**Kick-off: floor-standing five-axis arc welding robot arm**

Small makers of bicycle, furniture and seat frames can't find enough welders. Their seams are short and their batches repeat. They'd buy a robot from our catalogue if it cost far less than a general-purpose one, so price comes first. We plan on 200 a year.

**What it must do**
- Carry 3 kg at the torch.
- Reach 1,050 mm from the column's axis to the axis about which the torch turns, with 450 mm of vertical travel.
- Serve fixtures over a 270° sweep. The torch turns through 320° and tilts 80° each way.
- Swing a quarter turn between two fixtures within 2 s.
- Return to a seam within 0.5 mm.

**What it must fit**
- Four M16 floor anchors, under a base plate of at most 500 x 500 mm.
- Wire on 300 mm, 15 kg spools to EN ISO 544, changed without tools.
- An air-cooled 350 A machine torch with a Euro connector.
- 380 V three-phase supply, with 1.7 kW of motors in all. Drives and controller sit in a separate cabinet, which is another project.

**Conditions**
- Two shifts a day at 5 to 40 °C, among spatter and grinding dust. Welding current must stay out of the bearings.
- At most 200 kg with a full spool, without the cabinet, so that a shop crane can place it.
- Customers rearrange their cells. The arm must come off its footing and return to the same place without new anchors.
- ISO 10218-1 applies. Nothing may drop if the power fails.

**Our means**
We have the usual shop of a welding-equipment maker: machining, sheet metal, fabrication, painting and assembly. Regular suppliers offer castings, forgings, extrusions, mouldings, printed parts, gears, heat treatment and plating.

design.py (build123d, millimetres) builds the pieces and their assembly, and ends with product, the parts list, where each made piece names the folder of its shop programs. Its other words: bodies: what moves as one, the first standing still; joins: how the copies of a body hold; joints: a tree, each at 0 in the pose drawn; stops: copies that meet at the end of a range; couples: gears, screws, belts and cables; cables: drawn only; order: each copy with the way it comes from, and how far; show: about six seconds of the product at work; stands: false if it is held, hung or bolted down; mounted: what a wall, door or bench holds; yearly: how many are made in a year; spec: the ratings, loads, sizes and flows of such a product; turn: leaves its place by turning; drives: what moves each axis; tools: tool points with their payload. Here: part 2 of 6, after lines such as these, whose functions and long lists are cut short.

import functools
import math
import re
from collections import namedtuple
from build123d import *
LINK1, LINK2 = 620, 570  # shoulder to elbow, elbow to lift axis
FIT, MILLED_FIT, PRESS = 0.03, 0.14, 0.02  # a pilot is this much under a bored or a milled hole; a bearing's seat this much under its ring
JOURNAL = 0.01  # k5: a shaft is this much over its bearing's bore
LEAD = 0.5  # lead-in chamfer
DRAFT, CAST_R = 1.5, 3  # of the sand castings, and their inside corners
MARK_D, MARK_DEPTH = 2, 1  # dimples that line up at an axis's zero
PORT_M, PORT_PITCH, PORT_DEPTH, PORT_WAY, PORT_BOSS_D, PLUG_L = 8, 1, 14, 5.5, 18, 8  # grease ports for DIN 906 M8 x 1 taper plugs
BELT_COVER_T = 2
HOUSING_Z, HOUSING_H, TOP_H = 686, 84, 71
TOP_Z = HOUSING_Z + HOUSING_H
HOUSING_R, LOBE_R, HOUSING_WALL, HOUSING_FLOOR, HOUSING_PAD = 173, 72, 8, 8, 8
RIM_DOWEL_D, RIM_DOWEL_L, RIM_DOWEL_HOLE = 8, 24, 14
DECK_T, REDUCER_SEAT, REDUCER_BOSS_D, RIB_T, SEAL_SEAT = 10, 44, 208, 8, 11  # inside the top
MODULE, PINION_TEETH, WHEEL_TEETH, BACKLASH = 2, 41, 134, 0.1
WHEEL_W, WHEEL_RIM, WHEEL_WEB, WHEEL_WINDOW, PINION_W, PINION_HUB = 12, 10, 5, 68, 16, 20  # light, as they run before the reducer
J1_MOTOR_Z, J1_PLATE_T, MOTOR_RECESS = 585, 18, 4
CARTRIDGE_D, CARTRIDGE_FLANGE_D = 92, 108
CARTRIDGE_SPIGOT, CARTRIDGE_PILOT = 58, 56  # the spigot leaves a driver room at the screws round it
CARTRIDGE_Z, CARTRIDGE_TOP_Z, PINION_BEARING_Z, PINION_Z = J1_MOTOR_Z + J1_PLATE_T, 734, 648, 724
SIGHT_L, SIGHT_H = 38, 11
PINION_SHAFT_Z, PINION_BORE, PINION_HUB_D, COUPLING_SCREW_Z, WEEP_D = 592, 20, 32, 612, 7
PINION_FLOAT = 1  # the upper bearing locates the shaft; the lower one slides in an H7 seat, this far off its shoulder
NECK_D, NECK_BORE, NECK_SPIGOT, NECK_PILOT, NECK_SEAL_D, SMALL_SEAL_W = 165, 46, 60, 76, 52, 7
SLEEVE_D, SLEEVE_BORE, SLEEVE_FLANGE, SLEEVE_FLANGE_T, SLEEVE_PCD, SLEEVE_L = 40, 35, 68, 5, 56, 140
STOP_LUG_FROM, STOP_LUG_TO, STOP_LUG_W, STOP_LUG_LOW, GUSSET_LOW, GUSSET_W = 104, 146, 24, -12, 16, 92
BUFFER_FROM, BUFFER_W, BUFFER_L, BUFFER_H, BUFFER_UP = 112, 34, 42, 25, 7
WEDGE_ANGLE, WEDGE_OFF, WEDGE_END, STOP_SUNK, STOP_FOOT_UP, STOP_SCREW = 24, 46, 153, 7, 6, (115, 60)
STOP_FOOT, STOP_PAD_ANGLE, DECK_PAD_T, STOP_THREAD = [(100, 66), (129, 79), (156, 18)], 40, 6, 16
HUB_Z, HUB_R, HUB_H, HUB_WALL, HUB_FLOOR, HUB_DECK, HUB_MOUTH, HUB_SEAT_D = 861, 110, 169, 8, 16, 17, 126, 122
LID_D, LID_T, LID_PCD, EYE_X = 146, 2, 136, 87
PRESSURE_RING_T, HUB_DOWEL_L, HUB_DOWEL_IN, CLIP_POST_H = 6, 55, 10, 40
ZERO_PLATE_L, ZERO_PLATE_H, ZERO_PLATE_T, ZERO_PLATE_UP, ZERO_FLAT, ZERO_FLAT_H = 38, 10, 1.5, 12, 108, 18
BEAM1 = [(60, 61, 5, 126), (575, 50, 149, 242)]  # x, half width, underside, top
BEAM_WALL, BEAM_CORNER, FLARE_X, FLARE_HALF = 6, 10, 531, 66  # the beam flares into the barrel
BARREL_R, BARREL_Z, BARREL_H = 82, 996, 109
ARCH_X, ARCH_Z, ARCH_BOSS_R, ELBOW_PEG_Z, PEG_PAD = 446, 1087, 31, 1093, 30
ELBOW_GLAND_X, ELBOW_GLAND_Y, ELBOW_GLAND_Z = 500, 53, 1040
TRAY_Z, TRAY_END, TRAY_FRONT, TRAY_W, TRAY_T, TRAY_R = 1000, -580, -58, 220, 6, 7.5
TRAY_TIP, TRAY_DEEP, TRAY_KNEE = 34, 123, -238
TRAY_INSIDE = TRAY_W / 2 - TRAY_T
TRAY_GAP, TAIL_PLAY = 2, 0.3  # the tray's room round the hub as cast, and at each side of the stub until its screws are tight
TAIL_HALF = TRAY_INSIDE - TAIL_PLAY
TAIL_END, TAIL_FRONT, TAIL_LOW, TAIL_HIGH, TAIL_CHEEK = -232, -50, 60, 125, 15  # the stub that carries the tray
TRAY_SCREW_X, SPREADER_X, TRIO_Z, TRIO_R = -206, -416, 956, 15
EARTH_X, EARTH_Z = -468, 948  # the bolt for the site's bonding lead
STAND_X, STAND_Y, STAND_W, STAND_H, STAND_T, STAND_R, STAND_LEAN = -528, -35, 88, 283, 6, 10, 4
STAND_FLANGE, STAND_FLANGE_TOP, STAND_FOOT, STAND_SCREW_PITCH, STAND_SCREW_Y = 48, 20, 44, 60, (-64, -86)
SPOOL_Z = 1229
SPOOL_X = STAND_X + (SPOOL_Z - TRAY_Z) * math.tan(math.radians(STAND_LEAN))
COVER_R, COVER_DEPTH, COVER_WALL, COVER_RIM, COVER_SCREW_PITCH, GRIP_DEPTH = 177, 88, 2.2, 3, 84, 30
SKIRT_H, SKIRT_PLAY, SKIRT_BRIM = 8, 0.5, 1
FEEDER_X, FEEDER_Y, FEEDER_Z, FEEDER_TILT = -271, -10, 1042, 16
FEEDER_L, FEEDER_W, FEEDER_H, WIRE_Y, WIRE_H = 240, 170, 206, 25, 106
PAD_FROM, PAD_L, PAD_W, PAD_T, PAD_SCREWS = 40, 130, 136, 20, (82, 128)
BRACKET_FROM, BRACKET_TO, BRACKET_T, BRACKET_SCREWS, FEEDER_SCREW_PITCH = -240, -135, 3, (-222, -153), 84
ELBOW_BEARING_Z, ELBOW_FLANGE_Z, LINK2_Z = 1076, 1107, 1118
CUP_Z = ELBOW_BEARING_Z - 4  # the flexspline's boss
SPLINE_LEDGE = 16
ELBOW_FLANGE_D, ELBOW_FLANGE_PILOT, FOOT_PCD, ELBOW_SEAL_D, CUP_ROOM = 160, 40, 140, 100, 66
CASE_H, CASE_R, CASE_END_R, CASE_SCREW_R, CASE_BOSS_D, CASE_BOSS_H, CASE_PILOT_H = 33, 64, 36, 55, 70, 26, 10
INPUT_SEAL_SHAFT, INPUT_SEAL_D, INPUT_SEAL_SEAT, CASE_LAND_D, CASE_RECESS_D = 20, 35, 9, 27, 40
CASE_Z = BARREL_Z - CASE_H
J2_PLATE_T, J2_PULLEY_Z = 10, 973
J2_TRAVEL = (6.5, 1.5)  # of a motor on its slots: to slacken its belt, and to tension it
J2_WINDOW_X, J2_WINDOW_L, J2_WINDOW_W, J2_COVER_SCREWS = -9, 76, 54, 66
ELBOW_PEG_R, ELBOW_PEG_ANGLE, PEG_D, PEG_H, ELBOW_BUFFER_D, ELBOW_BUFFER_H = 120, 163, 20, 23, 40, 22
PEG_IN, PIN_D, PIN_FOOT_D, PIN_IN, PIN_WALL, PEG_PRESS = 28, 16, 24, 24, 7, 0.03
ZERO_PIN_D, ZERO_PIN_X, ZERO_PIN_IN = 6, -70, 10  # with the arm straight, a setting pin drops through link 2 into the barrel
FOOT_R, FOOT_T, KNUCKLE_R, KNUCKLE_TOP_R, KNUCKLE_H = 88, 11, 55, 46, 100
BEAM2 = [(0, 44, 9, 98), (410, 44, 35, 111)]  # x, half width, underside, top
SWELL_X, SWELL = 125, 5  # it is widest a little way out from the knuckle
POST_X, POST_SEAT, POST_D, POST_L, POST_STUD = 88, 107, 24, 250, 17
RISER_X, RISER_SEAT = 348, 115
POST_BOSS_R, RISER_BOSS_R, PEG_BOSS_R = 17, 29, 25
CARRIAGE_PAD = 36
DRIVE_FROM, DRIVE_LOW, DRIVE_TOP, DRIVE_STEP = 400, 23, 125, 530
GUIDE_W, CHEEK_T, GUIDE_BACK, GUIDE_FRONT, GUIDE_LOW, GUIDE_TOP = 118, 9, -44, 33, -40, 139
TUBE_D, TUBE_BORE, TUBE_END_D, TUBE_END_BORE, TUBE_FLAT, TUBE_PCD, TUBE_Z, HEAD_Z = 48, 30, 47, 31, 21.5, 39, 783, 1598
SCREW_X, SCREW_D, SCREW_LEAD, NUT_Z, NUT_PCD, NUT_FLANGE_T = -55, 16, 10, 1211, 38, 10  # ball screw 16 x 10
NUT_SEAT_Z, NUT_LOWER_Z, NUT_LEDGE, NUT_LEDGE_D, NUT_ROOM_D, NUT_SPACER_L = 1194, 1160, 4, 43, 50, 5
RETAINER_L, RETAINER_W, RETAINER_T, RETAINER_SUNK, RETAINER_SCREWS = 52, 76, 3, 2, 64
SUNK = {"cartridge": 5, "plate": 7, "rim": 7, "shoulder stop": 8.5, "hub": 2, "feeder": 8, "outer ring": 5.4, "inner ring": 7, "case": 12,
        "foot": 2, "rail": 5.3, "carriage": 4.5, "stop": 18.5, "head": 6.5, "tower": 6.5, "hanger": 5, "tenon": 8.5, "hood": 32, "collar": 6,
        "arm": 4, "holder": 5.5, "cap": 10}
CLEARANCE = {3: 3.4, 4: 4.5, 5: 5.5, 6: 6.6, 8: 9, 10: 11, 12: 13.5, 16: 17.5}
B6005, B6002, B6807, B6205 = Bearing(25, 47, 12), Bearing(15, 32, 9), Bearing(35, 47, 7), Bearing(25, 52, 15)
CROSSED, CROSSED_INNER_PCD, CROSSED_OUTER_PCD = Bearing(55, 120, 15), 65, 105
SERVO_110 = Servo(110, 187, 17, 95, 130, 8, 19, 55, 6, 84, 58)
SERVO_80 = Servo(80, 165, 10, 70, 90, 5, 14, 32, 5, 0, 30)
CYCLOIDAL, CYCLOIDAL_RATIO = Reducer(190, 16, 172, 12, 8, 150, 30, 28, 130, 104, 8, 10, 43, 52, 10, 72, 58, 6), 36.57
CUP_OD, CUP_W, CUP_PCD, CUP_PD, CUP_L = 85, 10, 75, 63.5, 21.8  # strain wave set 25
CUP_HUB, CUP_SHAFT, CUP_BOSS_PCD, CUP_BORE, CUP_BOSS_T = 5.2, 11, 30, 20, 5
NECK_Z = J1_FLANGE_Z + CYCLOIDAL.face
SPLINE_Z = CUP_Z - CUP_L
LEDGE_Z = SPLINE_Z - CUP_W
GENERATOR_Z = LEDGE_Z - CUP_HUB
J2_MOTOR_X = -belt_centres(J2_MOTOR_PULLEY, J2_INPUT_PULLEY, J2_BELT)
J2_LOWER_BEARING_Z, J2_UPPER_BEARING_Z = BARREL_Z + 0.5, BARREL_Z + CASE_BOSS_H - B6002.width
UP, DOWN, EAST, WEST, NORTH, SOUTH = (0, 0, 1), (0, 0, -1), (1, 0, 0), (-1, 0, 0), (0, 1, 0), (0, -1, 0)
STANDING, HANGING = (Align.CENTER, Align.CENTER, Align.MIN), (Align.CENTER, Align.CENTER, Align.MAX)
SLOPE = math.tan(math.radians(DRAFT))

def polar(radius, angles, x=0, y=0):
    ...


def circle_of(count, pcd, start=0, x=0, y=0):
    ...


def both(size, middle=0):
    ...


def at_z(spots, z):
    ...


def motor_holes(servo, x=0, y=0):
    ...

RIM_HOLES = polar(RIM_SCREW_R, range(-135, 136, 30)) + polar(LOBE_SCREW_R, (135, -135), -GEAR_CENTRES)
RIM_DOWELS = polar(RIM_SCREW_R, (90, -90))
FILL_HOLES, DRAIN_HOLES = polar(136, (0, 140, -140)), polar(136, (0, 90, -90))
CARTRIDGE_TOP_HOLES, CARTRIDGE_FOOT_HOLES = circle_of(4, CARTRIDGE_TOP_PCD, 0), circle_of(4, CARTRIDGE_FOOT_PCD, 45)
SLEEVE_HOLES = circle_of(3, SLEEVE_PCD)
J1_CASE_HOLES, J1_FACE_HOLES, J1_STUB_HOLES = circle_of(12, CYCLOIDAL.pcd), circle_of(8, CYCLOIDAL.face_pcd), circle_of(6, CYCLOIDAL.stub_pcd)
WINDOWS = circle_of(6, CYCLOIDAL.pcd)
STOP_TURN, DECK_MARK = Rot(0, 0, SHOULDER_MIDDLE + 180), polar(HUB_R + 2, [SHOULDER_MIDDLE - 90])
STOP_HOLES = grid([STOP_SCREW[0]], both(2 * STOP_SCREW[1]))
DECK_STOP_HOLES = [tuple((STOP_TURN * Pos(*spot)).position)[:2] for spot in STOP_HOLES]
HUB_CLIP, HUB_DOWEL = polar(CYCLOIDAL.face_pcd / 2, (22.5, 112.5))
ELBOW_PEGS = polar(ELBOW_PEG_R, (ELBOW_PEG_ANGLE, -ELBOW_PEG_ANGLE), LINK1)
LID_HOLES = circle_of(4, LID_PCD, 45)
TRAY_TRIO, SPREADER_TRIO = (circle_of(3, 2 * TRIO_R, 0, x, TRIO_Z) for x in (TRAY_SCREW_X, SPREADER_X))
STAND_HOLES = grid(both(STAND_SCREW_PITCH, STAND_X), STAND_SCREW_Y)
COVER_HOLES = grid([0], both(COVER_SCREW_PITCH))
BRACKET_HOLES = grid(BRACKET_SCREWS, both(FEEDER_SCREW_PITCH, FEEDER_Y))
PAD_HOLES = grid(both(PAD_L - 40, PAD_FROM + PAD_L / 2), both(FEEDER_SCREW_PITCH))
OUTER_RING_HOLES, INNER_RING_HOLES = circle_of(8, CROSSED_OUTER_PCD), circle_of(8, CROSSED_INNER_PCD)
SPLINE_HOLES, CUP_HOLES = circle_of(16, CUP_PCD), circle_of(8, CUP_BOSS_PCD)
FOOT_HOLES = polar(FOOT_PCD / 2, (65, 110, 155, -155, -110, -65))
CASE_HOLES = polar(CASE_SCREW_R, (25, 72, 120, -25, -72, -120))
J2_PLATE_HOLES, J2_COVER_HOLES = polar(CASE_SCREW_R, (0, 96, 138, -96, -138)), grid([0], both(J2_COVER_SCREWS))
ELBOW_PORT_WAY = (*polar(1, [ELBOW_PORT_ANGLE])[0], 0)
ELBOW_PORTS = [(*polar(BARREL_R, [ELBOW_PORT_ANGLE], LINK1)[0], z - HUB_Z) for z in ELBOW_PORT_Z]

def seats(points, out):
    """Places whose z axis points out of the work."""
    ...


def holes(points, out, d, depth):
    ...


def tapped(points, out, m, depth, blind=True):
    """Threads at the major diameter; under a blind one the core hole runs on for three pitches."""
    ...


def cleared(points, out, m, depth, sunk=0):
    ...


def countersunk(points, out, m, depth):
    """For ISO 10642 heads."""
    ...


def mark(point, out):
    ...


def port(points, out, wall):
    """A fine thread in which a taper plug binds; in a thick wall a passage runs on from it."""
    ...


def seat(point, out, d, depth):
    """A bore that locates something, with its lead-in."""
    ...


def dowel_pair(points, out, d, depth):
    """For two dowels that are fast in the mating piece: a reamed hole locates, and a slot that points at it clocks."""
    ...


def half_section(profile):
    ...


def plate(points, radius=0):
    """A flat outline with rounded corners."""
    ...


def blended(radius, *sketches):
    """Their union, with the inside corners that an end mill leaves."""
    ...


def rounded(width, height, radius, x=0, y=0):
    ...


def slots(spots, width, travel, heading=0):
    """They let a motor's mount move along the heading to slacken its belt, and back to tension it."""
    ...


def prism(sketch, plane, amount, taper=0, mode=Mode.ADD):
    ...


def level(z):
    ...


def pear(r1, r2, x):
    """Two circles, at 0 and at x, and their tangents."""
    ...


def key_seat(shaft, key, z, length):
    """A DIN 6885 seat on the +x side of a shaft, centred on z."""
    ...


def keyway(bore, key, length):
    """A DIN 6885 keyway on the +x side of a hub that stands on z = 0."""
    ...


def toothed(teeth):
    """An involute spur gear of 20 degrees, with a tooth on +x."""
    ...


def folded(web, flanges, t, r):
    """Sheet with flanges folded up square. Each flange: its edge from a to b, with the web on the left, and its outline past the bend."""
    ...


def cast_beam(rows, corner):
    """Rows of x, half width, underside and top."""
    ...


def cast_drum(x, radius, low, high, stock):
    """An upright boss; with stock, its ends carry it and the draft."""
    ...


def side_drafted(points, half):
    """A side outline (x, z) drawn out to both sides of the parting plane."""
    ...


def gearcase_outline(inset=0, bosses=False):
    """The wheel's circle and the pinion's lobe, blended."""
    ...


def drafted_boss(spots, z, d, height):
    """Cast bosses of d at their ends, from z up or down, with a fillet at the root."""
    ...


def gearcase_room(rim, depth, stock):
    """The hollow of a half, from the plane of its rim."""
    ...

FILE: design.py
def stop_foot(play=0):
    with BuildSketch() as flat:
        add(plate([(x, -y) for x, y in STOP_FOOT] + STOP_FOOT[::-1], 8.5))
        if play:
            offset(amount=-play / 2)
    return flat.sketch


@functools.cache
def top_casting(stock=0):
    """The orange upper half, parted at its rim; ribs tie the reducer's boss to the wall, and a pad backs the stop's pocket."""
    with BuildPart() as top:
        rim = level(-stock)
        prism(gearcase_outline(-stock * SLOPE), rim, TOP_H + stock, DRAFT)
        fillet(top.faces().sort_by(Axis.Z)[-1].edges(), 3)
        add(gearcase_room(rim, TOP_H + stock - DECK_T, stock), mode=Mode.SUBTRACT)
        drafted_boss([(0, 0)], TOP_H - DECK_T, REDUCER_BOSS_D - 6 * SLOPE * stock, REDUCER_SEAT - stock - TOP_H + DECK_T)
        with BuildSketch(Plane((0, 0, TOP_H - DECK_T), x_dir=EAST, z_dir=DOWN)):
            with PolarLocations(133, 4, start_angle=30):
                Rectangle(66, RIB_T)
        extrude(amount=TOP_H - DECK_T - REDUCER_SEAT - 3, taper=2 * DRAFT)
        with BuildSketch(level(TOP_H - DECK_T - DECK_PAD_T)):
            add(STOP_TURN * plate([(0, 0), *polar(2 * HOUSING_R, both(2 * STOP_PAD_ANGLE))]))
            Circle(HOUSING_R - HOUSING_WALL + 2, mode=Mode.INTERSECT)
            Circle(CYCLOIDAL.pcd / 2, mode=Mode.SUBTRACT)
        extrude(amount=DECK_PAD_T + 1, taper=-2 * DRAFT)
        drafted_boss(DECK_STOP_HOLES, TOP_H - DECK_T - DECK_PAD_T, 20, DECK_T + DECK_PAD_T - STOP_SUNK - STOP_THREAD)
        drafted_boss(FILL_HOLES, TOP_H - DECK_T, PORT_BOSS_D, DECK_T - PORT_DEPTH)
    return top.part


def make_shoulder_top():
    with BuildPart() as top:
        add(top_casting())
        seat((0, 0, REDUCER_SEAT), DOWN, CYCLOIDAL.body + MILLED_FIT - FIT, TOP_H - REDUCER_SEAT - SEAL_SEAT)
        seat((0, 0, TOP_H), UP, CYCLOIDAL.body, SEAL_SEAT + 1)
        tapped(at_z(J1_CASE_HOLES, REDUCER_SEAT), DOWN, 8, 16)
        cleared(at_z(RIM_HOLES, TOP_H), UP, 6, TOP_H, sunk=SUNK["rim"])
        dowel_pair(at_z(RIM_DOWELS, 0), DOWN, RIM_DOWEL_D, RIM_DOWEL_HOLE)
        port(at_z(FILL_HOLES, TOP_H), UP, PORT_DEPTH)
        prism(STOP_TURN * stop_foot(), level(TOP_H - STOP_SUNK), STOP_SUNK, mode=Mode.SUBTRACT)
        tapped(at_z(DECK_STOP_HOLES, TOP_H - STOP_SUNK), UP, 8, STOP_THREAD + 2, blind=False)  # their screws are set with sealant
        mark((*DECK_MARK[0], TOP_H), UP)
    return top.part


def make_shoulder_motor_plate():
    with BuildPart() as flange:
        with BuildSketch():
            RectangleRounded(SERVO_110.frame, SERVO_110.frame, 6)
        extrude(amount=J1_PLATE_T)
        seat((0, 0, 0), DOWN, SERVO_110.pilot, MOTOR_RECESS)
        seat((0, 0, J1_PLATE_T), UP, CARTRIDGE_PILOT, J1_PLATE_T)
        cleared(at_z(CARTRIDGE_FOOT_HOLES, MOTOR_RECESS), DOWN, 6, J1_PLATE_T, sunk=SUNK["plate"])
        tapped(at_z(motor_holes(SERVO_110), 0), DOWN, 8, J1_PLATE_T, blind=False)
    return flange.part


CARTRIDGE_SEAT, CARTRIDGE_L = HOUSING_Z - HOUSING_PAD - CARTRIDGE_Z, CARTRIDGE_TOP_Z - CARTRIDGE_Z
CARTRIDGE_SHOULDER = PINION_Z - B6005.width - CARTRIDGE_Z
CARTRIDGE_LOWER_SHOULDER = PINION_BEARING_Z + B6005.width + PINION_FLOAT - CARTRIDGE_Z
CARTRIDGE = [(B6005.od / 2 + LEAD, -4, LEAD), ((CARTRIDGE_PILOT - FIT) / 2, -4, LEAD), ((CARTRIDGE_PILOT - FIT) / 2, 0), (CARTRIDGE_D / 2, 0, 1),
             (CARTRIDGE_D / 2, CARTRIDGE_SEAT - 13),
             (CARTRIDGE_FLANGE_D / 2, CARTRIDGE_SEAT - 13, 1), (CARTRIDGE_FLANGE_D / 2, CARTRIDGE_SEAT, 1),
             ((CARTRIDGE_SPIGOT - FIT) / 2, CARTRIDGE_SEAT), ((CARTRIDGE_SPIGOT - FIT) / 2, CARTRIDGE_L, 1),
             ((B6005.od - PRESS) / 2, CARTRIDGE_L, LEAD), ((B6005.od - PRESS) / 2, CARTRIDGE_SHOULDER), (21, CARTRIDGE_SHOULDER),
             (21, CARTRIDGE_LOWER_SHOULDER), (B6005.od / 2, CARTRIDGE_LOWER_SHOULDER),
             (B6005.od / 2, PINION_BEARING_Z - CARTRIDGE_Z), (B6005.od / 2 + LEAD, PINION_BEARING_Z - CARTRIDGE_Z - 2)]


def make_pinion_cartridge():
    """A lip seal above the upper bearing holds the gearcase's grease; the hole for the set screw's key stays open as a weep,
    and a slot in front shows the pinion's shaft."""
    with BuildPart() as cartridge:
        revolve(half_section(CARTRIDGE), Axis.Z)
        tapped(at_z(CARTRIDGE_TOP_HOLES, CARTRIDGE_SEAT), UP, 6, 12)
        tapped(at_z(CARTRIDGE_FOOT_HOLES, 0), DOWN, 6, 15)
        holes([(0, CARTRIDGE_D / 2, COUPLING_SCREW_Z - CARTRIDGE_Z)], NORTH, WEEP_D, CARTRIDGE_D / 2)
        with BuildSketch(Plane.XZ):
            with Locations((0, COUPLING_SCREW_Z - CARTRIDGE_Z)):
                SlotOverall(SIGHT_L, SIGHT_H)
        extrude(amount=CARTRIDGE_D / 2, mode=Mode.SUBTRACT)
    return cartridge.part


PINION_SHOULDER, PINION_SEAT_FROM = PINION_BEARING_Z - PINION_SHAFT_Z, PINION_Z - PINION_SHAFT_Z
PINION_SHAFT_L = PINION_SEAT_FROM + PINION_HUB + PINION_W - 1
PINION_SHAFT = [(0, 50), (SERVO_110.shaft / 2, 50), (SERVO_110.shaft / 2, 0, LEAD), (16, 0, 1), (16, PINION_SHOULDER, LEAD),
                ((B6005.bore + JOURNAL) / 2, PINION_SHOULDER), ((B6005.bore + JOURNAL) / 2, PINION_SEAT_FROM, LEAD),
                ((PINION_BORE - FIT) / 2, PINION_SEAT_FROM), ((PINION_BORE - FIT) / 2, PINION_SHAFT_L, LEAD), (0, PINION_SHAFT_L)]
PINION_KEY, PINION_KEY_AT, MOTOR_KEY_SLOT = (6, 25), PINION_SEAT_FROM + 18, 50


def make_pinion_shaft():
    """The motor's shaft slides into its lower end, with the key in an open slot and a set screw that keeps it from fretting."""
    with BuildPart() as shaft:
        revolve(half_section(PINION_SHAFT), Axis.Z)
        with BuildSketch(Plane.YZ.offset(SERVO_110.shaft / 2 - 1)):
            SlotOverall(2 * MOTOR_KEY_SLOT, SERVO_110.key, rotation=90)
        extrude(amount=10, mode=Mode.SUBTRACT)
        key_seat(PINION_BORE, PINION_KEY[0], PINION_KEY_AT, PINION_KEY[1])
        tapped([(0, 0, PINION_SHAFT_L)], UP, 8, 18)
        tapped([(0, 16, COUPLING_SCREW_Z - PINION_SHAFT_Z)], NORTH, 6, 16, blind=False)
    return shaft.part


PINION_TIP_R, WHEEL_TIP_R = MODULE * (PINION_TEETH + 2) / 2, MODULE * (WHEEL_TEETH + 2) / 2
PINION = [(PINION_BORE / 2, 0, LEAD), (PINION_HUB_D / 2, 0, 1), (PINION_HUB_D / 2, PINION_HUB), (PINION_TIP_R, PINION_HUB),
          (PINION_TIP_R, PINION_HUB + PINION_W), (PINION_BORE / 2, PINION_HUB + PINION_W, LEAD)]
WHEEL = [(22.5, WHEEL_W - WHEEL_WEB), (WHEEL_TIP_R - WHEEL_RIM, WHEEL_W - WHEEL_WEB, 2), (WHEEL_TIP_R - WHEEL_RIM, 0), (WHEEL_TIP_R, 0),
         (WHEEL_TIP_R, WHEEL_W), (42, WHEEL_W, 1), (42, WHEEL_W + 4, LEAD),
         (CYCLOIDAL.stub_d / 2, WHEEL_W + 4, LEAD), (CYCLOIDAL.stub_d / 2, WHEEL_W), (22.5, WHEEL_W)]


def make_pinion():
    with BuildPart() as pinion:
        prism(toothed(PINION_TEETH), Plane.XY, PINION_HUB + PINION_W)
        revolve(half_section([(r + (r == PINION_TIP_R), *rest) for r, *rest in PINION]), Axis.Z, mode=Mode.INTERSECT)
        keyway(PINION_BORE, PINION_KEY[0], PINION_HUB + PINION_W)
    return pinion.part


def make_centre_gear():
    with BuildPart() as wheel:
        prism(toothed(WHEEL_TEETH), Plane.XY, WHEEL_W + 4)
        revolve(half_section([(r + (r == WHEEL_TIP_R), *rest) for r, *rest in WHEEL]), Axis.Z, mode=Mode.INTERSECT)
        cleared(at_z(J1_STUB_HOLES, WHEEL_W), UP, 6, WHEEL_WEB)
        holes(at_z(WINDOWS, WHEEL_W), UP, WHEEL_WINDOW, WHEEL_WEB)  # lighten it, and let a key through to the reducer's screws
    return wheel.part


NECK_H, NECK_STEM = HUB_Z - NECK_Z, TOP_Z + TOP_H + 2 - NECK_Z
NECK = [(NECK_BORE / 2, SMALL_SEAL_W - 2), (NECK_SEAL_D / 2, SMALL_SEAL_W - 2), (NECK_SEAL_D / 2, -3, LEAD),
        ((NECK_SPIGOT - FIT) / 2, -3, LEAD), ((NECK_SPIGOT - FIT) / 2, 0), (CYCLOIDAL.face_d / 2, 0, 1.5),
        (CYCLOIDAL.face_d / 2, NECK_STEM), (NECK_D / 2, NECK_STEM, 1),
        (NECK_D / 2, NECK_H, 1), ((NECK_PILOT - MILLED_FIT) / 2, NECK_H), ((NECK_PILOT - MILLED_FIT) / 2, NECK_H + 5, LEAD),
        (NECK_BORE / 2, NECK_H + 5, 2)]


def make_neck():
    """One dowel through it clocks link 1 to the reducer; the seal in its foot runs on the cable sleeve."""
    with BuildPart() as neck:
        revolve(half_section(NECK), Axis.Z)
        cleared(at_z(J1_FACE_HOLES, NECK_H), UP, 10, NECK_H)
        holes([(*HUB_DOWEL, NECK_H)], UP, 8, NECK_H)
    return neck.part


SLEEVE = [(SLEEVE_BORE / 2, -8, 1.5), (SLEEVE_D / 2 - 0.1, -8, LEAD), (SLEEVE_D / 2 - 0.1, 0), (SLEEVE_FLANGE / 2, 0),
          (SLEEVE_FLANGE / 2, SLEEVE_FLANGE_T, LEAD), (SLEEVE_D / 2, SLEEVE_FLANGE_T), (SLEEVE_D / 2, SLEEVE_L, 1),
          (SLEEVE_BORE / 2, SLEEVE_L, 1)]


def make_cable_sleeve():
    with BuildPart() as sleeve:
        revolve(half_section(SLEEVE), Axis.Z)
        cleared(at_z(SLEEVE_HOLES, SLEEVE_FLANGE_T), UP, 4, SLEEVE_FLANGE_T)
    return sleeve.part


def make_shoulder_stop():
    """Built about the shoulder's axis, on the deck. Its foot lies in a pocket, so that a blow doesn't shear its screws; a buffer is
    bonded to each side of its wedge."""
    nose = WEDGE_OFF / math.sin(math.radians(WEDGE_ANGLE))
    half = (WEDGE_END - nose) * math.tan(math.radians(WEDGE_ANGLE))
    with BuildPart() as stop:
        prism(stop_foot(MILLED_FIT), level(-STOP_SUNK), STOP_SUNK + STOP_FOOT_UP)
        prism(plate([(nose, 0), (WEDGE_END, -half), (WEDGE_END, half)], 1), level(STOP_FOOT_UP), BUFFER_UP + BUFFER_H - STOP_FOOT_UP)
        cleared(at_z(STOP_HOLES, STOP_FOOT_UP), UP, 8, STOP_SUNK + STOP_FOOT_UP, sunk=SUNK["shoulder stop"])
    return stop.part


# ---- Link 1 and its tail

BARREL_LOW, BARREL_TOP = BARREL_Z - HUB_Z, BARREL_Z + BARREL_H - HUB_Z


def row_at(rows, x, wall=0):
    (x0, *a), (x1, *b) = rows
    half, low, high = (u + (v - u) * (x - x0) / (x1 - x0) for u, v in zip(a, b))
    return (x, half - wall, low + wall, high - wall)


@functools.cache
def link1_outside(stock=0):
    """Hub with the stop's lug, climbing beam, elbow barrel and tail stub, parted on y = 0."""
    with BuildPart() as link:
        add(cast_drum(0, HUB_R, 0, HUB_H, stock))
        add(cast_drum(LINK1, BARREL_R, BARREL_LOW, BARREL_TOP, stock))
        add(cast_beam([BEAM1[0], row_at(BEAM1, FLARE_X), (BEAM1[1][0], FLARE_HALF, *BEAM1[1][2:])], BEAM_CORNER))
        root, end = (row_at(BEAM1, x)[2] + BEAM_WALL - 1 for x in (STOP_LUG_FROM, STOP_LUG_TO))
        add(side_drafted([(STOP_LUG_FROM, STOP_LUG_LOW), (STOP_LUG_TO, STOP_LUG_LOW), (STOP_LUG_TO, end), (STOP_LUG_FROM, root)], STOP_LUG_W / 2))
        add(cast_beam([(STOP_LUG_FROM - 8, GUSSET_W / 2, GUSSET_LOW, root), (STOP_LUG_TO - 2, STOP_LUG_W / 2 - 1, GUSSET_LOW, end - 2)], 0))
        add(cast_beam([(x, TAIL_HALF + stock, TAIL_LOW, TAIL_HIGH) for x in (TAIL_END, TAIL_FRONT)], 0.8 * stock))
        add(cast_drum(ARCH_X, ARCH_BOSS_R, row_at(BEAM1, ARCH_X)[3] - 12, ARCH_Z - HUB_Z, stock))
        (x, y), top = ELBOW_PEGS[0], ELBOW_PEG_Z - HUB_Z
        if stock:
            add(cast_beam([(end, y + PEG_PAD / 2, top - 25, top + 1.5 * stock) for end in both(PEG_PAD, x)], 0))
        else:
            with Locations((x, 0, top)):
                Box(PEG_PAD, 2 * y + PEG_PAD, 20, align=HANGING)
        with Locations(*seats([(ELBOW_GLAND_X, 40, ELBOW_GLAND_Z - HUB_Z)], NORTH)):
            Cone(19, 17 - 2 * stock / (ELBOW_GLAND_Y - 40), ELBOW_GLAND_Y - 40 + stock, align=STANDING)
    return link.part


@functools.cache
def link1_room():
    """The hollow of hub and beam, in which the harness runs."""
    start, knee, end = (row_at(BEAM1, x, BEAM_WALL) for x in (40, 462, 525))
    with BuildPart() as room:
        with Locations((0, 0, HUB_FLOOR)):
            Cylinder(HUB_R - HUB_WALL, HUB_H - HUB_FLOOR - HUB_DECK, align=STANDING)
        fillet(room.edges().filter_by(GeomType.CIRCLE), 8)
        add(cast_beam([row_at(BEAM1, 75, BEAM_WALL), knee, (486, end[1], BARREL_LOW + 7, knee[3] - 14),
                       (end[0], end[1], BARREL_LOW + 12, knee[3] - 14)], 6))
        with Locations((0, 0, HUB_H - HUB_DECK - 1)):
            Cylinder(HUB_MOUTH / 2, HUB_DECK + 1, align=STANDING)
    return room.part


@functools.cache
def tail_room(beyond=0):
    with BuildPart() as room:
        add(cast_beam([(x, TAIL_HALF - TAIL_CHEEK, TAIL_LOW + BEAM_WALL, TAIL_HIGH - BEAM_WALL) for x in (TAIL_END - beyond, -75)], 6))
        Cylinder(HUB_R, HUB_H, align=STANDING, mode=Mode.SUBTRACT)
    return room.part


def make_link_1():
    barrel = lambda spots, z: [(LINK1 + x, y, z - HUB_Z) for x, y in spots]
    with BuildPart() as link:
        add(link1_outside())
        add([link1_room(), tail_room()], mode=Mode.SUBTRACT)
        seat((0, 0, 0), DOWN, NECK_PILOT, HUB_FLOOR + 1)
        holes([(0, 0, HUB_FLOOR)], UP, HUB_SEAT_D, SUNK["hub"])
        cleared(at_z(J1_FACE_HOLES, HUB_FLOOR), UP, 10, HUB_FLOOR)
        holes([(*HUB_DOWEL, 0)], DOWN, 8, HUB_DOWEL_IN + 1)
        with Locations((0, -HUB_R, 0)):  # the zero plate's flat
            Box(HUB_R, 2 * (HUB_R - ZERO_FLAT), ZERO_FLAT_H, align=STANDING, mode=Mode.SUBTRACT)
        tapped(at_z(LID_HOLES, HUB_H), UP, 4, 9)
        tapped([(EYE_X, 0, HUB_H)], UP, 10, HUB_DECK + 2, blind=False)
        tapped([(ARCH_X, 0, ARCH_Z - HUB_Z)], UP, 32, 35, blind=False)
        for spot in at_z(ELBOW_PEGS, ELBOW_PEG_Z - HUB_Z):
            seat(spot, UP, PEG_D, PEG_IN)
        tapped([(ELBOW_GLAND_X, ELBOW_GLAND_Y, ELBOW_GLAND_Z - HUB_Z)], NORTH, 20, 14, blind=False)
        for side in (-1, 1):
            tapped([(x, side * TAIL_HALF, z - HUB_Z) for x, z in TRAY_TRIO], (0, side, 0), 8, TAIL_CHEEK + 3, blind=False)
        # the barrel: the seats of seal, crossed roller bearing, circular spline and the belt case's pilot are bored from above in one set-up
        seat((LINK1, 0, BARREL_TOP), UP, CROSSED.od, BARREL_Z + BARREL_H - ELBOW_BEARING_Z)
        holes(barrel([(0, 0)], ELBOW_BEARING_Z), UP, 92, 1)
        seat((LINK1, 0, ELBOW_BEARING_Z - 1 - HUB_Z), UP, CUP_OD, ELBOW_BEARING_Z - 1 - LEDGE_Z)
        seat((LINK1, 0, LEDGE_Z - HUB_Z), UP, CUP_ROOM, SPLINE_LEDGE)
        seat((LINK1, 0, LEDGE_Z - SPLINE_LEDGE - HUB_Z), DOWN, CUP_ROOM, 1)
        tapped(barrel(OUTER_RING_HOLES, ELBOW_BEARING_Z), UP, 5, 12)
        prism(pear(CASE_R - 2, CASE_END_R + 1, J2_MOTOR_X), Plane((LINK1, 0, BARREL_LOW), x_dir=EAST, z_dir=DOWN), 20, mode=Mode.SUBTRACT)
        holes([(LINK1, 0, BARREL_LOW)], DOWN, CUP_OD, LEDGE_Z - SPLINE_LEDGE - BARREL_Z)
        tapped(barrel(SPLINE_HOLES, LEDGE_Z), UP, 4, SPLINE_LEDGE, blind=False)
        tapped(barrel(CASE_HOLES, BARREL_Z), DOWN, 6, 16)
        port(ELBOW_PORTS, ELBOW_PORT_WAY, BARREL_R - CUP_ROOM / 2 + 1)
        seat((LINK1 + ZERO_PIN_X, 0, BARREL_TOP), UP, ZERO_PIN_D, ZERO_PIN_IN)
    return link.part


def make_pressure_ring():
    """It spreads the hub screws' load, 50 N m each, to 40 MPa on the casting, and carries the harness's clip."""
    with BuildPart() as washer:
        with BuildSketch():
            Circle(HUB_SEAT_D / 2 - 0.5)
            Circle(NECK_PILOT / 2, mode=Mode.SUBTRACT)
        extrude(amount=PRESSURE_RING_T)
        cleared(at_z(J1_FACE_HOLES, PRESSURE_RING_T), UP, 10, PRESSURE_RING_T)
        tapped(at_z([HUB_CLIP], PRESSURE_RING_T), UP, 5, PRESSURE_RING_T, blind=False)
    return washer.part


def make_zero_plate():
    """At the shoulder's zero its notch stands over the dimple in the deck."""
    with BuildPart() as tag:
        with BuildSketch():
            RectangleRounded(ZERO_PLATE_L, ZERO_PLATE_H, 1)
            with Locations((0, -ZERO_PLATE_H / 2)):
                RegularPolygon(MARK_D, 4, mode=Mode.SUBTRACT)
        extrude(amount=ZERO_PLATE_T)
    return tag.part


def make_hub_lid():
    with BuildPart() as lid:
        Cylinder(LID_D / 2, LID_T, align=STANDING)
        cleared(at_z(LID_HOLES, LID_T), UP, 4, LID_T)
    return lid.part


def tray_blank():
    """Drawn upside down: the cheeks fold up."""
    half, bend = TRAY_INSIDE - TRAY_R, TRAY_T + TRAY_R
    with BuildSketch() as web:
        add(plate([(TRAY_END, -half), (TRAY_FRONT, -half), (TRAY_FRONT, half), (TRAY_END, half)]))
        Circle(HUB_R + TRAY_GAP, mode=Mode.SUBTRACT)
    with BuildSketch() as cheek:
        Polygon((TRAY_END, 0), (TRAY_FRONT, 0), (TRAY_FRONT, TRAY_DEEP - bend), (TRAY_KNEE, TRAY_DEEP - bend), (TRAY_END, TRAY_TIP - bend),
                align=None)
        fillet([v for v in cheek.vertices() if v.Y > 1], 6)
    left, right = Pos(-TRAY_END, 0) * cheek.sketch, Pos(TRAY_FRONT, 0) * cheek.sketch.mirror(Plane.YZ)
    return web.sketch, [((TRAY_END, -half), (TRAY_FRONT, -half), left), ((TRAY_FRONT, half), (TRAY_END, half), right)], TRAY_T, TRAY_R


def make_tail_tray():
    with BuildPart() as tray:
        add(folded(*tray_blank()))
        for side in (-1, 1):
            countersunk([(x, side * TRAY_W / 2, TRAY_Z - z) for x, z in TRAY_TRIO], (0, side, 0), 8, TRAY_T)
            countersunk([(x, side * TRAY_W / 2, TRAY_Z - z) for x, z in SPREADER_TRIO], (0, side, 0), 6, TRAY_T)
        tapped([(EARTH_X, TRAY_W / 2, TRAY_Z - EARTH_Z)], NORTH, 6, TRAY_T, blind=False)
        tapped([(x, -y, 0) for x, y in STAND_HOLES], DOWN, 6, TRAY_T, blind=False)
        tapped([(x, -y, 0) for x, y in BRACKET_HOLES], DOWN, 6, TRAY_T, blind=False)
    return tray.part


SPREADER = [(0, 0), (22, 0, 1), (22, 2 * TRAY_INSIDE, 1), (0, 2 * TRAY_INSIDE)]


def make_tray_spreader():
    with BuildPart() as spreader:
        revolve(half_section(SPREADER), Axis.Z)
        tapped(at_z(circle_of(3, 2 * TRIO_R), 0), DOWN, 6, 16)
        tapped(at_z(circle_of(3, 2 * TRIO_R), 2 * TRAY_INSIDE), UP, 6, 16)
    return spreader.part


def stand_blank():
    """The web lies flat, with x along the tail and y upward from the tray."""
    lean, foot = math.tan(math.radians(STAND_LEAN)), STAND_T + STAND_R
    edge = lambda side, y: (side * STAND_W / 2 + lean * y, y)
    low, length = foot + 6, (STAND_H - foot - 6) * math.hypot(1, lean)
    ahead = plate([(0, 0), (length, 0), (length, STAND_FLANGE_TOP), (0, STAND_FLANGE)])
    behind = plate([(0, 0), (length, 0), (length, STAND_FLANGE), (0, STAND_FLANGE_TOP)])
    sole = plate([(0, 0), (STAND_W - 8, 0), (STAND_W - 8, STAND_FOOT), (0, STAND_FOOT)])
    with BuildSketch() as web:
        Polygon((4 - STAND_W / 2, foot), (STAND_W / 2 - 4, foot), edge(1, low), edge(1, STAND_H), edge(-1, STAND_H), edge(-1, low), align=None)
    top = lambda side: (side * STAND_W / 2 + lean * STAND_H, STAND_H)
    return web.sketch, [((4 - STAND_W / 2, foot), (STAND_W / 2 - 4, foot), sole), (edge(1, low), top(1), ahead),
                        (top(-1), edge(-1, low), behind)], STAND_T, STAND_R


def make_spool_stand():
    axle = (SPOOL_X - STAND_X, SPOOL_Z - TRAY_Z)
    with BuildPart() as stand:
        add(folded(*stand_blank()))
        cleared(at_z([axle], 0), DOWN, 16, STAND_T)
        tapped([(axle[0] + x, axle[1] + y, 0) for x, y in COVER_HOLES], DOWN, 5, STAND_T, blind=False)
        cleared([(x - STAND_X, 0, STAND_Y - y) for x, y in STAND_HOLES], SOUTH, 6, STAND_T)
    return stand.part


def grip_outline(inset):
    with BuildSketch() as flat:
        add(plate([(-88, 120), (-6, 140), (-8, 207), (-84, 191)], 12))
        if inset:
            offset(amount=-inset)
    return flat.sketch


def cover_outline(inset):
    """Round the spool, with a snout toward the feeder."""
    with BuildSketch() as flat:
        Circle(COVER_R)
        Polygon((60, -153), (211, -113), (175, 13), (60, 13), align=None)
        for step in (10, -26, 16 - inset):  # rounds the inside corners, then the outside ones
            offset(amount=step)
    return flat.sketch


@functools.cache
def cover_form(inset):
    """The drawn shape of a shell, from the parting plane upward."""
    with BuildPart() as form:
        prism(cover_outline(inset), Plane.XY, COVER_DEPTH - inset, 3)
        fillet(form.faces().sort_by(Axis.Z)[-1].edges(), 8 - inset)
        with BuildPart() as grip:
            prism(grip_outline(inset), Plane.XY, GRIP_DEPTH - inset, 3)
            fillet(grip.faces().sort_by(Axis.Z)[-1].edges(), 6 - inset)
    return form.part


def cover_rim(out=COVER_RIM):
    return blended(12 - out, cover_outline(-out), grip_outline(-out))


@functools.cache
def lid_form(inset):
    """A shell's shape on a step, which forms the skirt."""
    skirt = COVER_RIM + SKIRT_PLAY + SKIRT_H * math.tan(math.radians(3)) + COVER_WALL - inset
    with BuildPart() as form:
        prism(cover_rim(skirt), level(-SKIRT_H), SKIRT_H + COVER_WALL - inset, 3)
        if not inset:
            fillet(form.faces().sort_by(Axis.Z)[-1].edges(), COVER_WALL)
        add(cover_form(inset))
    return form.part

@functools.cache
def cover_shell():
    with BuildPart() as shell:
        add(cover_form(0))
        prism(cover_rim(), Plane.XY, COVER_WALL)
        add(cover_form(COVER_WALL), mode=Mode.SUBTRACT)
    return shell.part


WIRE_EXIT = (202, -84, STAND_Y + COVER_DEPTH - FEEDER_Y - WIRE_Y)


def make_spool_cover():
    with BuildPart() as shell:
        add(cover_shell())
        holes([(0, 0, COVER_DEPTH)], UP, 40, 4)
        cleared(at_z(COVER_HOLES, COVER_DEPTH), UP, 5, 4)
        holes([Vector(WIRE_EXIT) + Vector(6, 0, 0)], EAST, 20, 20)
    return shell.part


def make_spool_lid():
    """Its skirt slips over the cover's rim, which centres it and keeps it from turning."""
    with BuildPart() as shell:
        add(lid_form(0).mirror(Plane.XZ))
        prism(cover_rim(COVER_RIM + SKIRT_PLAY + COVER_WALL + SKIRT_BRIM).mirror(Plane.XZ), level(-SKIRT_H), COVER_WALL)
        add(lid_form(COVER_WALL).mirror(Plane.XZ), mode=Mode.SUBTRACT)
        cleared([(0, 0, COVER_DEPTH)], UP, 8, 4)
    return shell.part


FEEDER_PLACE = Pos(FEEDER_X, FEEDER_Y, FEEDER_Z) * Rot(0, -FEEDER_TILT, 0)
PAD_SIDE_HOLES = [(p.X, p.Z) for p in ((FEEDER_PLACE * Pos(x, 0, -PAD_T / 2)).position for x in PAD_SCREWS)]


def bracket_blank():
    half, bend = PAD_W / 2 - BRACKET_T, TRAY_Z + 2 * BRACKET_T
    top = lambda x: FEEDER_Z + (x - FEEDER_X) * math.tan(math.radians(FEEDER_TILT)) - 2 - bend
    cheek = plate([(BRACKET_FROM, 0), (BRACKET_TO, 0), (BRACKET_TO, top(BRACKET_TO)), (BRACKET_FROM, top(BRACKET_FROM))])
    web = plate([(BRACKET_FROM, -half), (BRACKET_TO, -half), (BRACKET_TO, half), (BRACKET_FROM, half)])
    return web, [((BRACKET_FROM, -half), (BRACKET_TO, -half), Pos(-BRACKET_FROM, 0) * cheek),
                 ((BRACKET_TO, half), (BRACKET_FROM, half), Pos(BRACKET_TO, 0) * cheek.mirror(Plane.YZ))], BRACKET_T, BRACKET_T


def make_feeder_bracket():
    with BuildPart() as bracket:
        add(folded(*bracket_blank()))
        cleared([(x, y - FEEDER_Y, 0) for x, y in BRACKET_HOLES], DOWN, 6, BRACKET_T)
        for side in (-1, 1):
            cleared([(x, side * (PAD_W / 2 + BRACKET_T), z - TRAY_Z) for x, z in PAD_SIDE_HOLES], (0, side, 0), 6, BRACKET_T)
    return bracket.part


def make_feeder_pad():
    """Laminate: it keeps the welding current off the arm."""
    with BuildPart() as pad:
        prism(plate([(PAD_FROM, -PAD_W / 2), (PAD_FROM + PAD_L, -PAD_W / 2), (PAD_FROM + PAD_L, PAD_W / 2), (PAD_FROM, PAD_W / 2)], 3), level(-PAD_T),
              PAD_T)
        cleared(at_z(PAD_HOLES, -PAD_T), DOWN, 6, PAD_T, sunk=SUNK["feeder"])
        for side in (-1, 1):
            tapped([(x, side * PAD_W / 2, -PAD_T / 2) for x in PAD_SCREWS], (0, side, 0), 6, 15)
    return pad.part


# ---- Elbow

ELBOW_RING_TOP = ELBOW_BEARING_Z + CROSSED.width - CUP_Z
ELBOW_DISC, ELBOW_FLANGE_H = ELBOW_FLANGE_Z - CUP_Z, LINK2_Z - CUP_Z
ELBOW_FLANGE = [(0, -3), ((CUP_BORE - FIT) / 2, -3, LEAD), ((CUP_BORE - FIT) / 2, 0), ((CROSSED.bore - FIT) / 2, 0, 1),
                ((CROSSED.bore - FIT) / 2, ELBOW_RING_TOP), (39, ELBOW_RING_TOP), (39, ELBOW_RING_TOP + 1),
                (ELBOW_SEAL_D / 2, ELBOW_RING_TOP + 1, 1.5), (ELBOW_SEAL_D / 2, ELBOW_DISC), (ELBOW_FLANGE_D / 2, ELBOW_DISC, LEAD),
                (ELBOW_FLANGE_D / 2, ELBOW_FLANGE_H, LEAD),
                ((ELBOW_FLANGE_PILOT - MILLED_FIT) / 2, ELBOW_FLANGE_H), ((ELBOW_FLANGE_PILOT - MILLED_FIT) / 2, ELBOW_FLANGE_H + 4, LEAD),
                (0, ELBOW_FLANGE_H + 4)]


def make_elbow_flange():
    with BuildPart() as flange:
        revolve(half_section(ELBOW_FLANGE), Axis.Z)
        cleared(at_z(INNER_RING_HOLES, ELBOW_FLANGE_H), UP, 5, ELBOW_FLANGE_H - ELBOW_RING_TOP, sunk=SUNK["inner ring"])
        tapped(at_z(CUP_HOLES, 0), DOWN, 6, 13)
        tapped(at_z(FOOT_HOLES, ELBOW_FLANGE_H), UP, 6, ELBOW_FLANGE_H - ELBOW_DISC, blind=False)
        cleared([(ZERO_PIN_X, 0, ELBOW_FLANGE_H)], UP, ZERO_PIN_D, ELBOW_FLANGE_H - ELBOW_DISC)
    return flange.part


PEG = [(0, -PEG_IN), ((PEG_D + PEG_PRESS) / 2, -PEG_IN, 1), ((PEG_D + PEG_PRESS) / 2, PEG_H, 1), (0, PEG_H)]
BUFFER_PIN = [(0, -ELBOW_BUFFER_H), ((PIN_D - FIT) / 2, -ELBOW_BUFFER_H, 1), ((PIN_D - FIT) / 2, 0), ((PIN_FOOT_D + PEG_PRESS) / 2, 0, LEAD),
              ((PIN_FOOT_D + PEG_PRESS) / 2, PIN_IN, 1), (0, PIN_IN)]


def make_stop_peg():
    """Pressed to the floor of its hole in link 1."""
    with BuildPart() as peg:
        revolve(half_section(PEG), Axis.Z)
    return peg.part


def make_buffer_pin():
    """Its foot is pressed into link 2, and the elbow's buffer is bonded on its shank."""
    with BuildPart() as pin:
        revolve(half_section(BUFFER_PIN), Axis.Z)
    return pin.part


CASE_SEAT_R, CASE_TOP = (B6002.od - PRESS) / 2, CASE_H + CASE_BOSS_H + CASE_PILOT_H
CASE_LOWER_SEAT, CASE_UPPER_SEAT, CASE_SEAL_SEAT = J2_LOWER_BEARING_Z - CASE_Z, J2_UPPER_BEARING_Z - CASE_Z, CASE_TOP - INPUT_SEAL_SEAT
CASE_BOSS = [(CASE_RECESS_D / 2, CASE_H), (CASE_BOSS_D / 2, CASE_H), (CASE_BOSS_D / 2, CASE_H + CASE_BOSS_H),
             ((CUP_ROOM - FIT) / 2, CASE_H + CASE_BOSS_H), ((CUP_ROOM - FIT) / 2, CASE_TOP, 1), (INPUT_SEAL_D / 2, CASE_TOP, LEAD),
             (INPUT_SEAL_D / 2, CASE_SEAL_SEAT), (CASE_SEAT_R, CASE_SEAL_SEAT, LEAD), (CASE_SEAT_R, CASE_UPPER_SEAT),
             (CASE_LAND_D / 2, CASE_UPPER_SEAT), (CASE_LAND_D / 2, CASE_LOWER_SEAT + B6002.width), (CASE_SEAT_R, CASE_LOWER_SEAT + B6002.width),
             (CASE_SEAT_R, CASE_LOWER_SEAT, LEAD), (CASE_RECESS_D / 2, CASE_LOWER_SEAT)]


def make_belt_case():
    """Its pilot enters the bore under the circular spline, and centres the wave generator within 0.015. A lip seal above its bearings
    keeps the grease off the belt; its flange is bedded in liquid gasket."""
    with BuildPart() as case:
        prism(pear(CASE_R, CASE_END_R, J2_MOTOR_X), Plane.XY, CASE_H)
        prism(pear(33, 26, J2_MOTOR_X), Plane.XY, CASE_H - 4, mode=Mode.SUBTRACT)
        holes([(0, 0, 0)], DOWN, CASE_RECESS_D, CASE_H)
        revolve(half_section(CASE_BOSS), Axis.Z)
        cleared(at_z(CASE_HOLES, 0), DOWN, 6, CASE_H, sunk=SUNK["case"])
        tapped(at_z(J2_PLATE_HOLES, 0), DOWN, 5, 12)
    return case.part


def make_elbow_motor_plate():
    """It slides on its slots. Through its window the slack belt is led onto the input pulley, and its tension is read at mid span."""
    with BuildPart() as mount:
        with BuildSketch():
            add(blended(8.5, pear(CASE_R, CASE_END_R, J2_MOTOR_X), rounded(SERVO_80.frame + 2, SERVO_80.frame + 2, 6, J2_MOTOR_X)))
            add(slots(J2_PLATE_HOLES, CLEARANCE[5], J2_TRAVEL), mode=Mode.SUBTRACT)
            add(rounded(J2_WINDOW_L, J2_WINDOW_W, 8.5, J2_WINDOW_X), mode=Mode.SUBTRACT)
        extrude(amount=J2_PLATE_T)
        seat((J2_MOTOR_X, 0, 0), DOWN, SERVO_80.pilot, MOTOR_RECESS)
        holes([(J2_MOTOR_X, 0, 0)], DOWN, 46, J2_PLATE_T)
        tapped(at_z(motor_holes(SERVO_80, J2_MOTOR_X), 0), DOWN, 5, J2_PLATE_T, blind=False)
        tapped(at_z(J2_COVER_HOLES, 0), DOWN, 4, J2_PLATE_T, blind=False)
    return mount.part


def make_elbow_belt_cover():
    with BuildPart() as cover:
        ears = rounded(14, J2_COVER_SCREWS + 12, 4)
        prism(blended(2, rounded(J2_WINDOW_L + 6, J2_WINDOW_W + 6, 11.5, J2_WINDOW_X), ears), Plane.XY, BELT_COVER_T)
        cleared(at_z(J2_COVER_HOLES, 0), DOWN, 4, BELT_COVER_T)
    return cover.part


J2_SHAFT_Z = J2_PULLEY_Z + 1
J2_COLLAR, J2_NOSE, J2_SHAFT_L = J2_UPPER_BEARING_Z + B6002.width - J2_SHAFT_Z, GENERATOR_Z - J2_SHAFT_Z, SPLINE_Z - 1 - J2_SHAFT_Z
J2_JOURNAL = J2_LOWER_BEARING_Z - J2_SHAFT_Z
J2_SHAFT = [(0, 0), ((B6002.bore - FIT) / 2, 0, LEAD), ((B6002.bore - FIT) / 2, J2_JOURNAL - 1), ((B6002.bore + JOURNAL) / 2, J2_JOURNAL),
            ((B6002.bore + JOURNAL) / 2, J2_COLLAR), (INPUT_SEAL_SHAFT / 2, J2_COLLAR), (INPUT_SEAL_SHAFT / 2, J2_NOSE - 3),
            (INPUT_SEAL_SHAFT / 2 - 1.2, J2_NOSE), ((CUP_SHAFT - FIT) / 2, J2_NOSE), ((CUP_SHAFT - FIT) / 2, J2_SHAFT_L, LEAD), (0, J2_SHAFT_L)]
J2_PULLEY_KEY, J2_PULLEY_KEY_AT, GENERATOR_KEY, GENERATOR_KEY_AT = (5, 16), 10, (4, 10), J2_NOSE + 7


def make_elbow_shaft():
    """The pulley's screw clamps pulley, spacers and inner rings against the collar, so that no load goes through the balls.
    The seal runs on the collar, which is hardened and ground."""
    with BuildPart() as shaft:
        revolve(half_section(J2_SHAFT), Axis.Z)
        key_seat(B6002.bore, J2_PULLEY_KEY[0], J2_PULLEY_KEY_AT, J2_PULLEY_KEY[1])
        key_seat(CUP_SHAFT, GENERATOR_KEY[0], GENERATOR_KEY_AT, GENERATOR_KEY[1])
        tapped([(0, 0, 0)], DOWN, 5, 11)
        tapped([(0, 0, J2_SHAFT_L)], UP, 4, 9)
    return shaft.part


# ---- Link 2 and the lift

NUT_X, CHEEK_IN = LINK2 + SCREW_X, GUIDE_W / 2 - CHEEK_T
BLOCK_FROM, BLOCK_TO, BLOCK_TOP = NUT_X - 30, LINK2 - TUBE_D / 2 - 3, NUT_SEAT_Z - LINK2_Z
BLOCK_CAST = BLOCK_TOP + RETAINER_SUNK


def beam2_rows(start, end, wall=0):
    x, half, low, high = row_at(BEAM2, SWELL_X, wall)
    return [row_at(BEAM2, start, wall), (x, half + SWELL, low, high), row_at(BEAM2, end, wall)]


@functools.cache
def link2_outside(stock=0):
    """Foot, knuckle, beam, drive box and guide, parted on y = 0."""
    s, front = stock + 1.2, LINK2 + GUIDE_FRONT
    with BuildPart() as link:
        add(cast_drum(0, FOOT_R, 0, FOOT_T + 3, stock))
        add(cast_beam([(x, FOOT_R + 1, -20, FOOT_T + 1) for x in both(2 * FOOT_R + 2)], 0), mode=Mode.INTERSECT)
        with BuildPart(mode=Mode.PRIVATE) as knuckle:
            revolve(half_section([(0, 5), (KNUCKLE_R, 5), (KNUCKLE_R, 42), (KNUCKLE_TOP_R, 66), (KNUCKLE_TOP_R, KNUCKLE_H + 10),
                                  (0, KNUCKLE_H + 10)]), Axis.Z)
            fillet([e for e in knuckle.edges().filter_by(GeomType.CIRCLE) if 20 < e.arc_center.Z < 80], 25)
            add(cast_drum(0, KNUCKLE_R + 2, 4, KNUCKLE_H, stock), mode=Mode.INTERSECT)
        add(knuckle.part)
        add(cast_beam(beam2_rows(BEAM2[0][0], BEAM2[1][0]), BEAM_CORNER))
        add(cast_beam([(x, BEAM2[0][1], 4, 30) for x in (0, FOOT_R)], 0) & cast_drum(0, FOOT_R - 2, 0, 40,
                0))  # fills the wedge between foot and beam
        add(cast_drum(POST_X, POST_BOSS_R, 95, POST_SEAT, stock))
        add(cast_drum(RISER_X, RISER_BOSS_R, 104, RISER_SEAT, stock))
        add(cast_drum(ELBOW_PEG_R, PEG_BOSS_R, 0, 20, stock))
        with BuildPart(mode=Mode.PRIVATE) as box:
            add(side_drafted([(DRIVE_FROM, DRIVE_LOW), (LINK2 + GUIDE_BACK, DRIVE_LOW), (LINK2 + GUIDE_BACK, GUIDE_LOW - s),
                              (front + s, GUIDE_LOW - s), (front + s, GUIDE_TOP + s),
                              (DRIVE_STEP - s, GUIDE_TOP + s), (DRIVE_STEP - s, DRIVE_TOP + s), (DRIVE_FROM, DRIVE_TOP + s)], GUIDE_W / 2))
            fillet([e for e in box.edges() if e.center().X < DRIVE_FROM + 2 and abs(e.center().Y) > GUIDE_W / 2 - 1], 8)
            if not stock:
                prism(plate([(0, GUIDE_LOW), (front, GUIDE_LOW), (front, GUIDE_TOP), (DRIVE_STEP, GUIDE_TOP), (DRIVE_STEP, DRIVE_TOP),
                             (0, DRIVE_TOP)]), Plane.XZ.offset(-GUIDE_W), 2 * GUIDE_W, mode=Mode.INTERSECT)
        add(box.part)
    return link.part


@functools.cache
def link2_room(stock=0, beyond=0):
    """The beam's hollow, the drive box round the nut's bearing block, and the guide's slot."""
    half, front, top = CHEEK_IN - stock, LINK2 + GUIDE_FRONT + beyond, GUIDE_TOP + beyond
    with BuildPart() as room:
        with Locations((0, 0, FOOT_T + 1)):
            Cylinder(KNUCKLE_TOP_R - BEAM_WALL, KNUCKLE_H - FOOT_T - 13, align=STANDING)
        add(cast_beam([(x, w, low, high - 5) for x, w, low, high in beam2_rows(10, DRIVE_FROM + 20, BEAM_WALL)], 6))
        with Locations((ELBOW_PEG_R, 0, 0)):  # the boss for the buffer's pin
            Cylinder(PIN_FOOT_D / 2 + PIN_WALL, PIN_IN + PIN_WALL, align=STANDING, mode=Mode.SUBTRACT)
        side = [(DRIVE_FROM + 8, DRIVE_LOW + 7), (BLOCK_FROM, DRIVE_LOW + 7), (BLOCK_FROM, BLOCK_CAST), (BLOCK_TO, BLOCK_CAST),
                (BLOCK_TO, GUIDE_LOW - beyond), (front, GUIDE_LOW - beyond), (front, top), (DRIVE_FROM + 8, top)]
        prism(plate(side), Plane.XZ.offset(-CHEEK_IN - 1), 2 * CHEEK_IN + 2)
        with Locations(*[(LINK2, y * (half + 5), 50) for y in (-1, 1)]):  # the carriages' pads
            Box(CARRIAGE_PAD, 10, 400, mode=Mode.SUBTRACT)
    return room.part
